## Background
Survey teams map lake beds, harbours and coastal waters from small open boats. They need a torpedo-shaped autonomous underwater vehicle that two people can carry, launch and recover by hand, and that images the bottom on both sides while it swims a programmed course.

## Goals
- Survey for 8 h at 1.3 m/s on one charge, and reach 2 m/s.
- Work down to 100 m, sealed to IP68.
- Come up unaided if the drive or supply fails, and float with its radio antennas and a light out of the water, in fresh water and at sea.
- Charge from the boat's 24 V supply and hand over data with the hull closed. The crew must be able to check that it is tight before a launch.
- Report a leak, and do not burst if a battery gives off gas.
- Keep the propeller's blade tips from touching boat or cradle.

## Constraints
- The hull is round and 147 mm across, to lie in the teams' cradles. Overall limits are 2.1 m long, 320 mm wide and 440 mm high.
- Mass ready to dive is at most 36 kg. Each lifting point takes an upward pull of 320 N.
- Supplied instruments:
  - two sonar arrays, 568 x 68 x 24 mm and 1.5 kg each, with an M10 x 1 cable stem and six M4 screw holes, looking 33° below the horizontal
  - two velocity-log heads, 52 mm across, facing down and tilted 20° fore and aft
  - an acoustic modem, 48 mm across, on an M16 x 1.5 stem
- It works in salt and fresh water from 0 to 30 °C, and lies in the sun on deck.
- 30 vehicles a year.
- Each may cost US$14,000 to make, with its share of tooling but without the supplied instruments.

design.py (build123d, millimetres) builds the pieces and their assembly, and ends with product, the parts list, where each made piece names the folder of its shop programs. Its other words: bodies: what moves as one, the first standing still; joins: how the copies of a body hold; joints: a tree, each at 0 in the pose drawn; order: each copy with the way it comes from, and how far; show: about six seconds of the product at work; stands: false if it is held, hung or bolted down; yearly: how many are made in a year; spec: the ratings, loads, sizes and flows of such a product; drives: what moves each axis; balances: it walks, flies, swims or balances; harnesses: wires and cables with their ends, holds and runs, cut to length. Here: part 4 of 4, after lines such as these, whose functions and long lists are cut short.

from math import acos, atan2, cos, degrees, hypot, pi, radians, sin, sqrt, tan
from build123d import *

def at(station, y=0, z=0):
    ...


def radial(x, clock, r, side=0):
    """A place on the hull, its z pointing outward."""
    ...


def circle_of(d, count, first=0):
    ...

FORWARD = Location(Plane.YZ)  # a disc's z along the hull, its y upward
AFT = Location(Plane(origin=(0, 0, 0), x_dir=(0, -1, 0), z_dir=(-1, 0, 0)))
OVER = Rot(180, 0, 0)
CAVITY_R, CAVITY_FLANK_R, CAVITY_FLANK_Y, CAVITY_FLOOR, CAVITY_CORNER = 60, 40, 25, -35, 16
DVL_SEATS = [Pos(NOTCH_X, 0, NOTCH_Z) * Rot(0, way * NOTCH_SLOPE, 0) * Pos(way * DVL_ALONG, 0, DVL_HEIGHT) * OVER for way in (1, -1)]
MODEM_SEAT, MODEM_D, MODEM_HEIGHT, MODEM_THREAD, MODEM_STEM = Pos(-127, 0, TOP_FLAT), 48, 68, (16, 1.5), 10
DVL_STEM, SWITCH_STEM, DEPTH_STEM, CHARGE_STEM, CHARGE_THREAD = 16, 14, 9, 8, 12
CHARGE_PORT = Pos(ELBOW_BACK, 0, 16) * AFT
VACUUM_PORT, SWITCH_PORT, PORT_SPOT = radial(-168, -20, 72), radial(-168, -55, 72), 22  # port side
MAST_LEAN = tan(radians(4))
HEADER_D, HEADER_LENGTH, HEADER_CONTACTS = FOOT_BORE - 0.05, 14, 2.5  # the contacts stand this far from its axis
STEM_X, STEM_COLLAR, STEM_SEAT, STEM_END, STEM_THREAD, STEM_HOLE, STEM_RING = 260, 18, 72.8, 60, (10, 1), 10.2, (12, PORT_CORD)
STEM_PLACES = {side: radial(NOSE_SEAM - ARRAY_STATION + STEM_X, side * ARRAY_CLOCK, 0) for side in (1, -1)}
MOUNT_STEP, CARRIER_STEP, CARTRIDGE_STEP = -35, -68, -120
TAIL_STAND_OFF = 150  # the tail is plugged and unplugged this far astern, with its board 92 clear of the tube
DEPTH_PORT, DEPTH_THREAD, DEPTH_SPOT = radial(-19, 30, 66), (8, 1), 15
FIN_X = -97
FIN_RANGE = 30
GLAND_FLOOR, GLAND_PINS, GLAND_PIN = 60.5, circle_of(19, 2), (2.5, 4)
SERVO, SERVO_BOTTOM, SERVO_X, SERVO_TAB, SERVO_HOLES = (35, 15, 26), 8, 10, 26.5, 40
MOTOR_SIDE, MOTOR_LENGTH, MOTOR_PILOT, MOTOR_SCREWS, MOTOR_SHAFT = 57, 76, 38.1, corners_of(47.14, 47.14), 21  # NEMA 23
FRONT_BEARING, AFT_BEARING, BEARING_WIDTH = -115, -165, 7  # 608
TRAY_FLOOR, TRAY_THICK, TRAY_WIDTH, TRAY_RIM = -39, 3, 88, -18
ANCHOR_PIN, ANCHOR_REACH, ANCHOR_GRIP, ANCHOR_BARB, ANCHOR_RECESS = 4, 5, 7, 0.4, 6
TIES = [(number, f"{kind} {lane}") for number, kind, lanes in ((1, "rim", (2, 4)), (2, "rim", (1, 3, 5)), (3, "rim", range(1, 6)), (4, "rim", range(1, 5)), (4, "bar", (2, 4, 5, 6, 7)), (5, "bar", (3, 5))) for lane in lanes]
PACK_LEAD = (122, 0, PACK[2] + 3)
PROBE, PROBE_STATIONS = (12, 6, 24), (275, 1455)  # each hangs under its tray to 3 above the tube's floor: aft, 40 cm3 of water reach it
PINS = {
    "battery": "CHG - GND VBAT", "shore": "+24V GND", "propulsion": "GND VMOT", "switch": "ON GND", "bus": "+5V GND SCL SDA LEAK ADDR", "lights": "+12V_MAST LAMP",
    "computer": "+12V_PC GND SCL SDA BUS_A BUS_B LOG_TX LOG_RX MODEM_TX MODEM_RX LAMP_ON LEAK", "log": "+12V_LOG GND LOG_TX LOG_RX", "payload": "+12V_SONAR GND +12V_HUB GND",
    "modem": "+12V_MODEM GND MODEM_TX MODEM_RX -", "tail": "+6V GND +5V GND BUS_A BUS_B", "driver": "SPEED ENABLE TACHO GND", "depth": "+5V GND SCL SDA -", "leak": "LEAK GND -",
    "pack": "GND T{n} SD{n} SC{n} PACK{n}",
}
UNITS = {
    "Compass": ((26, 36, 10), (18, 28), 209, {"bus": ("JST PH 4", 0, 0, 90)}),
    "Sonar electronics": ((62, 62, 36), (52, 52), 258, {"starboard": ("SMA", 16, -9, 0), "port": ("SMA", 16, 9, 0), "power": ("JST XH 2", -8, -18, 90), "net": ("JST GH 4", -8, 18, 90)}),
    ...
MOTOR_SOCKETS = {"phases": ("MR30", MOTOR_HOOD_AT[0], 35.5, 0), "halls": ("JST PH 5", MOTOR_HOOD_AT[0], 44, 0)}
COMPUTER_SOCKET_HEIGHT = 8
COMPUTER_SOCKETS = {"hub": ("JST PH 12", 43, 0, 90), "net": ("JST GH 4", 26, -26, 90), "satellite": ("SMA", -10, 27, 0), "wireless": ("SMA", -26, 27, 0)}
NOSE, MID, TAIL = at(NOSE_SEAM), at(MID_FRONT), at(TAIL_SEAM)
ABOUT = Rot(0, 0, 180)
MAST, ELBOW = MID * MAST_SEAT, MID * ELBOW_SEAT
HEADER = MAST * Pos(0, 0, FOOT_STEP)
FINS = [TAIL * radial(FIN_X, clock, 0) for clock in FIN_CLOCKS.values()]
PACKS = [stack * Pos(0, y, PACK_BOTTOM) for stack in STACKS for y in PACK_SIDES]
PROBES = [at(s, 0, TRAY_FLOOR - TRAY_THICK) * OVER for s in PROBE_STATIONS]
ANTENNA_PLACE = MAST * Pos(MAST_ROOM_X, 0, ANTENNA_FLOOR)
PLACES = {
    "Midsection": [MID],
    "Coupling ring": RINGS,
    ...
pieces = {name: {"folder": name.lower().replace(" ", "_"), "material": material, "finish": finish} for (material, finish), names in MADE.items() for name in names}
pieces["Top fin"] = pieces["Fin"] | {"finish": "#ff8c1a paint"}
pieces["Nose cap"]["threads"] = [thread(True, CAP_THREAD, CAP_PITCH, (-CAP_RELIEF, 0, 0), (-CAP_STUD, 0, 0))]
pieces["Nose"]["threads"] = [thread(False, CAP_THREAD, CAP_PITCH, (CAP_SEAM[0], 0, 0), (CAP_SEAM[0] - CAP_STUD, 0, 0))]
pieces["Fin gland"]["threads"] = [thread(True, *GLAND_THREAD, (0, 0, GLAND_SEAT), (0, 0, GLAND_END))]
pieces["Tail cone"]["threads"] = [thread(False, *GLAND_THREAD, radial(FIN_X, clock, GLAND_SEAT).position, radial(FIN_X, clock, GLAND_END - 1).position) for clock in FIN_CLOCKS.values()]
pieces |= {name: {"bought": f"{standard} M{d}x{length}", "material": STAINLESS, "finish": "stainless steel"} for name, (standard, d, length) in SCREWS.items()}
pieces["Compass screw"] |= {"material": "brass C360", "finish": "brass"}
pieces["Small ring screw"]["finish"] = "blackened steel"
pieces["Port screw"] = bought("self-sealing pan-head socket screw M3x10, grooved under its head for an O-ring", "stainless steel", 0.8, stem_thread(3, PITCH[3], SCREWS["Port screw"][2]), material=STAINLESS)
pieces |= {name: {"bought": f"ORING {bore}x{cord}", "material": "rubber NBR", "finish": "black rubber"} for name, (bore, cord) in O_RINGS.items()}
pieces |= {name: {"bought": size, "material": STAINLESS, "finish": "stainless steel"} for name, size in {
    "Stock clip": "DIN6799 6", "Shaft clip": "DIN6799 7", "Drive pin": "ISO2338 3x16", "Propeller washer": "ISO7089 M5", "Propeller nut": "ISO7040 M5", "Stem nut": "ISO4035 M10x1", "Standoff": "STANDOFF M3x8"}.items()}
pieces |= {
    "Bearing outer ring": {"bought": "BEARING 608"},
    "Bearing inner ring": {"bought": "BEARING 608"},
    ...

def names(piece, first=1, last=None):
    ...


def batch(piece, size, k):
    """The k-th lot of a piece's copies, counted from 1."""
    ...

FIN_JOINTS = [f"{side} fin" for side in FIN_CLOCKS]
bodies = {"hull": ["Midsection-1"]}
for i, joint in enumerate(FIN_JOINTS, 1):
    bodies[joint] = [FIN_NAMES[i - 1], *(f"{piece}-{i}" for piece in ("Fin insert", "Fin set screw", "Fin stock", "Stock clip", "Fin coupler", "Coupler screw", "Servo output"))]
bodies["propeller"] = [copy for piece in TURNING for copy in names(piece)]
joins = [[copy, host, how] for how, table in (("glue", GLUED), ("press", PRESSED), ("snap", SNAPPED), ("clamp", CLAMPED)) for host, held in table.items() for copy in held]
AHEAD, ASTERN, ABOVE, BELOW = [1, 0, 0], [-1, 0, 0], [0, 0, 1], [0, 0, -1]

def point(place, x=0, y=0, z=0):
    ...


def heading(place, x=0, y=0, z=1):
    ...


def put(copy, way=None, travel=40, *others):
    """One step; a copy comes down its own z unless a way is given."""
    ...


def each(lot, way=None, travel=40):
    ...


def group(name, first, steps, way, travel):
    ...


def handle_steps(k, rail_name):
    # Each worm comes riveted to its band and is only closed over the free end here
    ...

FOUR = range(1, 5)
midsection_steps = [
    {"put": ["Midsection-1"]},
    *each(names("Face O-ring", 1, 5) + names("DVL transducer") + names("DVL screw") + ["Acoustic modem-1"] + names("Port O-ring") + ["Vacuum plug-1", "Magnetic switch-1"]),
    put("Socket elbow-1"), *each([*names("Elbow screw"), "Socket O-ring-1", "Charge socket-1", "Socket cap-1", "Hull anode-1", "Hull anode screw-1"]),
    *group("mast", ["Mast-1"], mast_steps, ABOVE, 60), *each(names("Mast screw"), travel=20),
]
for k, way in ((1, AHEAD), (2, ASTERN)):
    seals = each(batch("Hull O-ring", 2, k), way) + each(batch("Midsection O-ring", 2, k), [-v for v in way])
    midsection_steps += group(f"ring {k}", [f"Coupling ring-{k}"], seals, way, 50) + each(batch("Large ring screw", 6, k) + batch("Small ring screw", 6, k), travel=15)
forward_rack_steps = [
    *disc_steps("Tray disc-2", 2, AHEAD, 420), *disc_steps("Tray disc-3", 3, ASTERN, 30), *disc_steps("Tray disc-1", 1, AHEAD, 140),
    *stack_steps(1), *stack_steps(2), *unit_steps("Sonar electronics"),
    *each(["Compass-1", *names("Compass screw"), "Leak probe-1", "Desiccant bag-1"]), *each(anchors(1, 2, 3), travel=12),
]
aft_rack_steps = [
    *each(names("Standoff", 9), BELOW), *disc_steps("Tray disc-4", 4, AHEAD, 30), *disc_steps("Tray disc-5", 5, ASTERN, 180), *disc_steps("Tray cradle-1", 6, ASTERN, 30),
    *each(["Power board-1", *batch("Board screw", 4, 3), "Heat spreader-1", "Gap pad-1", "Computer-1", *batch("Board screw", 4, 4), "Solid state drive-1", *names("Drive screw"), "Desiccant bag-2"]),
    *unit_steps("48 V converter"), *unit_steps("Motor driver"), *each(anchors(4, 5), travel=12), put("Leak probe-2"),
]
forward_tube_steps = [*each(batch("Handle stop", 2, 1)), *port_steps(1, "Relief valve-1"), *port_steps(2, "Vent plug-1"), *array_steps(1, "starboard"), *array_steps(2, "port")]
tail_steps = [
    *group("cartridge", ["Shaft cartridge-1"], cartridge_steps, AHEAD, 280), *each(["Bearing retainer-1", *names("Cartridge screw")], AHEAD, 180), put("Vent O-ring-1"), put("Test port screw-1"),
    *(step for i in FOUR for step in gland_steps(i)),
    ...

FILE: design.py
order = [
    *midsection_steps,
    *group("forward rack", ["Forward tray-1"], forward_rack_steps, AHEAD, 40), *each(batch("Rack bolt", 4, 1), travel=25),
    *group("aft rack", ["Aft tray-1"], aft_rack_steps, ASTERN, 40), *each(batch("Rack bolt", 4, 2), travel=25),
    *group("forward tube", ["Forward tube-1"], forward_tube_steps, AHEAD, 760), *each(batch("Hull screw", 12, 1), travel=15),
    *group("aft tube", ["Aft tube-1"], each(batch("Handle stop", 2, 2)), ASTERN, 500), *each(batch("Hull screw", 12, 2), travel=15),
    *group("tail", ["Tail cone-1"], tail_steps, ASTERN, TAIL_STAND_OFF), *each(batch("Hull screw", 12, 3), travel=15),
    *group("nose", ["Nose-1"], [*group("cap", ["Nose cap-1"], [put("Cap O-ring-1", ASTERN)], AHEAD, 40), *each(batch("Hull O-ring", 2, 3), ASTERN)], AHEAD, 60), *each(names("Nose screw"), travel=15),
    *handle_steps(1, "Forward rail-1"), *handle_steps(2, "Aft rail-1"), *each(names("Trim weight") + names("Weight screw")),
]

# ---------------------------------------------------------------- wiring
# Rails
#   VBAT  14.4 V, 760 Wh: eight packs, each through a 5 A time-lag fuse and a diode on its battery board; each board's trunk is AWG12 behind a 20 A blade
#         On low packs (11.5 V) the two trunks share 17.8 A at full power, and 22 A if all four fins stall as well
#   VSW   behind the power board's two main transistors; the magnetic switch turns it off, and with it every drive
#   48 V  3.2 A: the converter, from VMOT (14.8 A at most) on AWG12 behind a very fast 20 A fuse, which opens before a trunk's; it feeds the motor driver alone
#   +12V  3 A, over the battery's whole range, fused by branch: sonar 2 A, computer 1.5 A, modem 1 A, velocity log 0.75 A, hub 0.5 A, mast lights 0.25 A
#   +6V   8 A on AWG16 behind a 10 A fuse: four servos (0.7 A rated, 2 A stalled), each behind a 2.5 A fuse on the tail board
#   +5V   0.5 A: tail board, battery gauges, compass and depth sensor
#   +24V  4 A from the charge socket, through a 3 A fuse to each battery board (CHG), where every pack has its own 16.8 V 0.63 A charger
# Drives and sensors
#   Propeller motor: phases and Hall sensors from the motor driver, which takes speed and enable from tail board J6
#   Fin servos: tail board J1 to J4; depth sensor: J7; the tail board talks to the computer over RS-485
#   Compass, battery gauges and forward leak probe: the bus in the signal trunk, from power board J7; aft leak probe: J13
#   Velocity log: power board J8; modem: J10; mast lights: J11; sonar and charge socket: Ethernet through the hub; antennas: coax to the computer

SIGNAL_COLOURS = ["white", "yellow", "green", "blue", "orange", "violet", "grey", "brown"]
PAIRS = [("TX+", "white-orange"), ("TX-", "orange"), ("RX+", "white-green"), ("RX-", "green")]
HALLS = "HALL_V HALL_GND HALL_A HALL_B HALL_C"
RACKS_FITTED, TAIL_FITTED = "Rack bolt-8", "Depth sensor-1"
THREADED_FIRST = {"fitted_in_place": True}  # a plug that is wider than the port or nut which its lead passes goes on afterwards


def via(station, y, z):
    return point(at(station, y, z))


def on_board(board, ref, number=1):
    return {"board": f"{board} board-{number}", "ref": ref}


def end_at(copy, place, by):
    return {"on": copy, "by": by, "at": point(place), "out": heading(place), "row": heading(place, 1, 0, 0)}


def lead(copy, place, pitch=1.1):
    return end_at(copy, place, "lead") | {"pitch": pitch}


def socket(name, key):
    sockets, height = {"Computer": (COMPUTER_SOCKETS, COMPUTER_SOCKET_HEIGHT), "Motor stator": (MOTOR_SOCKETS, MOTOR_LENGTH)}.get(name) or (UNITS[name][3], UNITS[name][0][2])
    plug, x, y, turn = sockets[key]
    return end_at(f"{name}-1", PLACES[name][0] * Pos(x, y, height) * Rot(0, 0, turn), plug)


def tie(disc_number, lane, bundle):
    i = TIES.index((disc_number, lane))
    return {"tie": f"Tie anchor-{i + 1}", "at": point(PLACES["Tie anchor"][i], 0, ANCHOR_REACH + bundle / 2 + 0.1, 8), "along": AHEAD, "after": RACKS_FITTED}


def tape(copy, where, along=AHEAD):
    return {"by": "tape", "on": copy, "at": where, "along": along}


def braided(*run):
    return {"via": list(run), "cover": "braid"}


def colour(net, pin):
    return "black" if "GND" in net else "red" if net[0] == "+" or net in ("VBAT", "VMOT", "HALL_V") else SIGNAL_COLOURS[pin % len(SIGNAL_COLOURS)]


def strands(a, b, nets, size, amps=0.1, skip=0, heavy=((),)):
    """Wires from pin to pin, after skip pins of the first plug; heavy gives the pins, size and amps of a thicker pair."""
    wires = [(pin, net, *(heavy[1:] if pin in heavy[0] else (size, amps))) for pin, net in enumerate(nets.split(), 1) if net != "-"]
    return [[net, f"{a}.{pin + skip}", f"{b}.{pin}", f"{gauge} {colour(net, pin)}", load] for pin, net, gauge, load in wires]


def ethernet(a, b):
    return {"kind": "2x2x0.08 twisted pair data cable", "d": 2.8, "from": a, "to": b, "cores": [[net, str(pin), str(pin), shade, 0.02] for pin, (net, shade) in enumerate(PAIRS, 1)]}


def coax(a, b, d=1.8):
    return {"kind": "coax", "d": d, "from": a, "to": b, "amps": 0.1}


def jumper(name, after, a, b, way, holds=None, cover=None, **conductors):
    """A harness with two ends, both labelled with its name."""
    run, label = ["a", *way, "b"], {"keyed": f"label {name}"}
    return {"name": name, "after": after, "ends": {"a": a | label, "b": b | label}, "holds": holds or {}, "runs": [{"via": run, "cover": cover} if cover else run], **conductors}


def pin_to_pin(nets, size, amps, heavy=((),)):
    return strands("a", "b", nets, size, amps, heavy=heavy)


def pack_lead(i):
    board, n = i // 4 + 1, i % 4 + 1
    cells = lead(f"Battery pack-{i + 1}", PACKS[i] * Pos(*PACK_LEAD) * AFT * ABOUT, 1.8)
    return jumper(f"Pack {i + 1}", f"Board screw-{4 * board}", on_board("Battery", f"J{n}", board), cells, [48], wires=pin_to_pin(PINS["pack"].format(n=n), "AWG24 PTFE", 0.01, heavy=((1, 5), "AWG20 PTFE", 4.5)))


def servo_lead(i):
    on_fin = lambda x, r: point(FINS[i], x - FIN_X, 0, r)
    case = lead(f"Servo case-{i + 1}", FINS[i] * Pos(SERVO_X + SERVO[0] / 2, 0, 33) * FORWARD)
    way, holds = [102, on_fin(80, 31), on_fin(57, 42), "t", 85, on_fin(MOUNT_STEP, 35)], {"t": tape("Motor stator-1", on_fin(10, MOTOR_SIDE / 2 + 1.2))}
    wrap = "spiral" if FIN_JOINTS[i] == "bottom fin" else None  # this lead slides over the aft tray as the tail goes on
    return jumper(f"Servo {i + 1}", TAIL_FITTED, on_board("Tail", f"J{i + 1}"), case, way, holds, wrap, wires=pin_to_pin(f"PWM{i + 1} +6V_{i + 1} GND", "AWG26 silicone", 2))


def array_lead(side, name):
    stem = lead(f"{name.title()} array-1", NOSE * STEM_PLACES[side] * Pos(0, 0, STEM_END) * OVER)
    return jumper(f"Sonar {name}", "Hull screw-12", stem, socket("Sonar electronics", name) | THREADED_FIRST, [120, via(213, -side * 30, 0), via(224, -side * 18, 34)], cables=[coax("a", "b")])


def shore_lead(y, pitch=1.1):
    return lead("Charge socket-1", ELBOW * CHARGE_PORT * Pos(0, y, -CHARGE_STEM) * OVER, pitch)


def transducer_lead(i, name, way, holds):
    stem = lead(f"DVL transducer-{i + 1}", MID * DVL_SEATS[i] * Pos(0, 0, -DVL_STEM) * OVER)
    cable = {"kind": "4x0.08 screened cable", "d": 2.4, "from": "a", "to": "b", "cores": [[f"BEAM{4 * i + pin}", str(pin), str(pin), SIGNAL_COLOURS[pin], 0.2] for pin in FOUR]}
    return jumper(f"Velocity log {name}", RACKS_FITTED, stem, socket("DVL electronics", name), way, holds, cables=[cable])


def header_lead(x, y, upper):
    """The leads end on the header's solid contacts, so water that creeps along one stops at the glass."""
    face = Pos(0, 0, HEADER_LENGTH) if upper else OVER
    return lead("Mast header-1", HEADER * Pos(x * HEADER_CONTACTS, y * HEADER_CONTACTS, 0) * face * Rot(0, 0, 90))


def antenna_leads(name, side, lane, lengths, arch):
    aerial = end_at("Antenna set-1", ANTENNA_PLACE * Pos(3, 2 * side, 0) * OVER, "solder")
    coil = [point(MAST, side * x - h * MAST_LEAN, side * y, h) for h, (x, y) in zip(range(52, 150, 10), 3 * circle_of(12, 4, 90))]  # slack for soldering, later potted
    way = [lengths[0], point(MAST, -3, 2 * side, -8), via(1030, 20 + 6 * side, 42 - 4 * side), "t", lengths[1], arch]
    far_end = socket("Computer", name) | {"after": RACKS_FITTED, "fitted_in_place": True}
    return [
        jumper(f"Mast {name}", "@foot", aerial, header_lead(-0.8, 0.6 * side, True), [190, *coil], cables=[coax("a", "b", 1.13)]),
        jumper(f"Antenna {name}", "Mast-1", header_lead(-0.8, 0.6 * side, False), far_end, way, {"t": tie(4, lane, 1.8)}, cables=[coax("a", "b")]),
    ]


harnesses = [
    *(pack_lead(i) for i in range(len(PACKS))),
    {
        "name": "Battery trunk", "after": RACKS_FITTED,
        "ends": {"aft": on_board("Battery", "J5", 1), "fore": on_board("Battery", "J5", 2), "in1": on_board("Power", "J1"), "in2": on_board("Power", "J2")},
        "holds": {"t2": tie(2, "rim 1", 5.5), "t3": tie(3, "rim 1", 8.4), "t4": tie(4, "bar 2", 8.4)},
        "runs": [
            ["fore", 122, "t2"], braided("t2", 305, via(716, 44, 41), "t3"), ["aft", 124, via(800, 24, 47), "t3"], braided("t3", 345, "t4"),
            ["t4", 80, "in1"], ["t4", 115, via(1262, 29, 30), "in2"],
        ],
        "wires": [wire for n, board in enumerate(("aft", "fore"), 1) for wire in strands(board, f"in{n}", PINS["battery"].replace("CHG", f"CHG>CHG{n}"), "AWG16 PTFE", 2, heavy=((3, 4), "AWG12 PTFE", 17.8))],
    },
    {
        "name": "Signal trunk", "after": RACKS_FITTED,
        "ends": {name: end | {"keyed": f"label {name}"} for name, end in {
            "bus": on_board("Power", "J7"), "log": on_board("Power", "J8"), "payload": on_board("Power", "J9"), "dvl": socket("DVL electronics", "host"),
            "in1": on_board("Battery", "J6", 1), "out1": on_board("Battery", "J7", 1), "in2": on_board("Battery", "J6", 2), "out2": on_board("Battery", "J7", 2),
            "hub": socket("Network switch", "power"), "sonar": socket("Sonar electronics", "power"), "compass": socket("Compass", "bus"),
            "probe": lead("Leak probe-1", PROBES[0] * Pos(0, PROBE[1] / 2, 5) * Rot(-90, 0, 0)),
        }.items()},
        "holds": {"t1": tie(1, "rim 4", 3.2), "t2": tie(2, "rim 3", 3.6), "t3": tie(3, "rim 4", 4.9), "t4": tie(4, "bar 6", 4.9), "rim": tape("Forward tray-1", via(272, -45, -27), ABOVE)},
        "runs": [
            ["bus", 82, "t4"], ["log", 102, via(1262, -31, 4), "t4"], ["payload", 127, via(1275, -31, 11), "t4"], braided("t4", 346, "t3"),
            {"via": ["t3", 292, via(735, -16, 54), "t2", 298, via(445, -16, 54), "t1"], "cover": "twisted"},
            ["t3", 97, "dvl"], ["t3", 131, via(785, -23, 45), "in1"], ["out1", 166, "t2"], ["t2", 66, "hub"], ["t2", 131, via(490, -16, 44), "in2"], ["out2", 166, "t1"],
            ["t1", 62, "sonar"], ["t1", 138, via(222, -4, 40), "compass"], ["t1", 102, via(268, -36, 34), "rim", 62, via(275, -40, -47), "probe"],
        ],
        "wires": [
            *strands("bus", "in1", PINS["bus"].replace("ADDR", "GND>ADDR"), "AWG26 PTFE"), *strands("out1", "in2", PINS["bus"].replace("ADDR", "+5V>ADDR"), "AWG26 PTFE"),
            *strands("out2", "compass", "+5V GND SCL SDA", "AWG28 PTFE"), ["LEAK", "out2.5", "probe.1", "AWG28 PTFE violet"], ["GND", "out2.2", "probe.2", "AWG28 PTFE black"],
            *strands("log", "dvl", PINS["log"], "AWG26 PTFE", 0.3), *strands("payload", "sonar", "+12V_SONAR GND", "AWG22 PTFE", 1), *strands("payload", "hub", "+12V_HUB GND", "AWG26 PTFE", skip=2),
        ],
    },
    {
        "name": "Network", "after": RACKS_FITTED,
        "ends": {"computer": socket("Computer", "net"), "shore": shore_lead(2.5), "hub1": socket("Network switch", "computer"), "hub2": socket("Network switch", "shore")},
        "holds": {"t2": tie(2, "rim 5", 5.6), "t3": tie(3, "rim 5", 5.6), "t4": tie(4, "bar 7", 2.8), "rim": tape("Aft tray-1", via(1300, -42.5, TRAY_RIM + 1.5))},
        "runs": [
            ["computer", 112, via(1370, -33, -2), "rim", 102, "t4", 346, "t3", 294, via(700, -35, 47), "t2", 63, "hub1"],
            ["shore", 175, via(972, -24, 24), "t3"], ["t2", 82, via(534, -26, 58), "hub2"],
        ],
        "cables": [ethernet("computer", "hub1"), ethernet("shore", "hub2")],
    },
    jumper(
        "Sonar link", RACKS_FITTED, socket("Network switch", "sonar"), socket("Sonar electronics", "net"),
        [122, via(480, 16, 54), via(440, 48, 34), "deck", 140, via(325, 36, 38), "t", 62], {"deck": tape("Battery deck-2", via(405, 47.5, 16)), "t": tie(1, "rim 2", 2.8)},
        cables=[ethernet("a", "b")],
    ),
    array_lead(1, "starboard"), array_lead(-1, "port"),
    transducer_lead(0, "fore", [162, "t", 91, via(806, 0, 57)], {"t": tie(3, "rim 3", 2.4)}),
    transducer_lead(1, "aft", [130, "wall", 138, "t", 91, via(806, 13, 57)], {"wall": tape("Midsection-1", point(at(1000) * radial(0, -55, CAVITY_R - 1.3))), "t": tie(3, "rim 2", 2.4)}),
    {
        "name": "Mast lights", "after": "@foot",
        "ends": {f"light{i}": on_board("Light", "J1", i) | {"out": heading(place, z=-1)} for i, place in enumerate(PLACES["Light board"], 1)} | {"lamps": header_lead(1, 0, True)},
        "holds": {"fork": {"at": point(MAST, -2, 0, 70), "along": ABOVE}},
        "runs": [["light1", 78, "fork"], ["light2", 78, "fork"], {"via": ["fork", 60, "lamps"], "cover": "twisted"}],
        "wires": strands("lamps", "light1", PINS["lights"], "AWG26", 0.02) + strands("lamps", "light2", PINS["lights"], "AWG26", 0.02),
    },
    jumper(
        "Light supply", "Mast-1", header_lead(1, 0, False), on_board("Power", "J11") | {"after": RACKS_FITTED, "fitted_in_place": True},
        [260, point(MAST, 3, 0, -10), via(1015, -14, 36), "t", 150], {"t": tie(4, "rim 4", 1.8)}, "twisted",
        wires=pin_to_pin(PINS["lights"], "AWG26 PTFE", 0.04),
    ),
    *antenna_leads("satellite", 1, "rim 1", (250, 262), via(1390, 28, 30)), *antenna_leads("wireless", -1, "rim 2", (245, 285), via(1405, 22, 40)),
    jumper(
        "Modem", RACKS_FITTED, on_board("Power", "J10"), lead("Acoustic modem-1", MID * MODEM_SEAT * Pos(0, 0, -MODEM_STEM) * OVER),
        [125, "t", 172], {"t": tie(4, "rim 3", 2.4)}, "twisted",
        wires=pin_to_pin(PINS["modem"], "AWG26 PTFE", 0.2),
    ),
    jumper(
        "Switch", RACKS_FITTED, on_board("Power", "J5"), lead("Magnetic switch-1", MID * SWITCH_PORT * Pos(0, 0, -SWITCH_STEM) * OVER),
        [108, via(1268, -14, 2), "t", 155], {"t": tie(4, "bar 5", 1.8)},
        wires=pin_to_pin(PINS["switch"], "AWG26 PTFE", 0.01),
    ),
    jumper(
        "Shore supply", RACKS_FITTED, shore_lead(-2.5, 1.6), on_board("Power", "J3") | THREADED_FIRST,
        [280, via(1010, -22, 18), "t", 65], {"t": tie(4, "bar 4", 2.8)},
        wires=pin_to_pin(PINS["shore"], "AWG20 PTFE", 4),
    ),
    jumper("Computer", RACKS_FITTED, on_board("Power", "J6"), socket("Computer", "hub"), [65, via(1358, 1, 0)], wires=pin_to_pin(PINS["computer"], "AWG26 PTFE", 0.7)),
    jumper(
        "Propulsion supply", RACKS_FITTED, on_board("Power", "J4"), socket("48 V converter", "in"),
        [150, via(1375, 16, 22), "t", 55, via(1488, 13, 10)], {"t": tie(5, "bar 3", 5.8)},
        wires=pin_to_pin(PINS["propulsion"], "AWG12 PTFE", 14.8),
    ),
    jumper(
        "Driver supply", RACKS_FITTED, socket("48 V converter", "out"), socket("Motor driver", "in"),
        [55, via(1519, -12, -2)],
        wires=pin_to_pin("+48V GND", "AWG20 PTFE", 3.2),
    ),
    # The four cables to the tail lie in service loops: they reach it at TAIL_STAND_OFF, where a hand gets at every plug.
    jumper(
        "Motor phases", RACKS_FITTED, socket("Motor driver", "phases"), socket("Motor stator", "phases"),
        [260, via(1530, 14, 4), via(1496, 22, 10), via(1484, 24, 34), via(1505, 20, 54), via(1550, 18, 52)],
        wires=pin_to_pin("U V W", "AWG18 silicone", 3),
    ),
    jumper(
        "Motor sensors", RACKS_FITTED, socket("Motor driver", "halls"), socket("Motor stator", "halls"),
        [250, via(1545, 34, -2), via(1505, 50, 4), via(1492, 50, 24), via(1520, 42, 42), via(1565, 32, 46)], cover="twisted",
        wires=pin_to_pin(HALLS, "AWG26 PTFE", 0.02),
    ),
    jumper(
        "Motor command", RACKS_FITTED, socket("Motor driver", "command"), on_board("Tail", "J6"),
        [230, via(1540, -26, -6), via(1505, -42, -10), via(1492, -54, 4), via(1520, -56, 16), via(1572, -40, 0)], cover="twisted",
        wires=pin_to_pin(PINS["driver"], "AWG26 PTFE", 0.02),
    ),
    jumper(
        "Tail", RACKS_FITTED, on_board("Power", "J12"), on_board("Tail", "J5"),
        [150, via(1370, -20, 14), "t", 320, via(1530, -26, 4), via(1558, -28, 26), via(1532, -20, 52), via(1502, -8, 34), via(1525, -2, 11)], {"t": tie(5, "bar 5", 5.7)}, "twisted",
        wires=pin_to_pin(PINS["tail"], "AWG22 PTFE", 0.2, heavy=((1, 2), "AWG16 silicone", 7.6)),
    ),
    *(servo_lead(i) for i in range(len(FINS))),
    jumper(
        "Depth", TAIL_FITTED, on_board("Tail", "J7") | THREADED_FIRST, lead("Depth sensor-1", TAIL * DEPTH_PORT * Pos(0, 0, -DEPTH_STEM) * OVER),
        [135, via(1586, -16, 32), via(1612, -20, 39), via(1668, -21, 37)],
        wires=pin_to_pin(PINS["depth"], "AWG28 PTFE", 0.01),
    ),
    jumper(
        "Aft leak probe", RACKS_FITTED, on_board("Power", "J13"), lead("Leak probe-2", PROBES[1] * Pos(0, -PROBE[1] / 2, 5) * Rot(90, 0, 0)),
        [118, via(1366, 32, -6), via(1398, 48, -14), "rim", 70, via(1450, 40, -47)], {"rim": tape("Aft tray-1", via(1432, 45, -27))},
        wires=pin_to_pin(PINS["leak"], "AWG28 PTFE", 0.01),
    ),
]

# ---------------------------------------------------------------- the product


def steering(yaw, pitch, roll, turns):
    """Fin angles for a manoeuvre, with the propeller running."""
    return {"move": dict(zip(FIN_JOINTS, (roll + yaw, roll + pitch, roll - yaw, roll - pitch)), propeller=360 * turns), "seconds": 1, "steady": True}


product = {
    "name": "Portable survey AUV, 147 mm hull",
    "yearly": 30,
    "pieces": pieces,
    "bodies": bodies,
    "joins": joins,
    "joints": [
        *({"name": joint, "type": "hinge", "on": "hull", "moves": joint, "at": point(place, z=GLAND_FLOOR), "axis": heading(place), "range": [-FIN_RANGE, FIN_RANGE]} for joint, place in zip(FIN_JOINTS, FINS)),
        {"name": "propeller", "type": "hinge", "on": "hull", "moves": "propeller", "at": point(TAIL, FRONT_BEARING), "axis": AHEAD},
    ],
    "drives": [
        *({"joint": joint, "by": [f"Servo case-{i}", f"Servo output-{i}"], "rated": 0.45, "peak": 1.3, "speed": 300} for i, joint in enumerate(FIN_JOINTS, 1)),
        {"joint": "propeller", "by": ["Motor stator-1", "Motor rotor-1"], "rated": 0.5, "peak": 1.0, "speed": 12000},
    ],
    "balances": True,  # it swims
    "stands": False,  # ashore it is carried, or lies in a cradle
    "harnesses": harnesses,
    "order": order,
    "show": [{"light": True, "seconds": 0.5}, steering(0, 25, 0, 2), steering(0, -25, 0, 4), steering(28, 0, 0, 6), steering(-28, 0, 0, 8), steering(0, 0, 15, 10), steering(0, 0, 0, 12)],
    "spec": {
        "grams": 32000, "size": [1909, 290, 397], "volts": 14.4, "watts": 75, "run_hours": 8, "ip": 68,
        "loads": [*({"on": handle, "newtons": 320, "way": ABOVE} for handle in names("Handle")), {"on": "Top fin-1", "newtons": 14, "way": [0, 1, 0]}, {"on": "Propeller-1", "newtons": 30, "way": AHEAD}],
    },
}
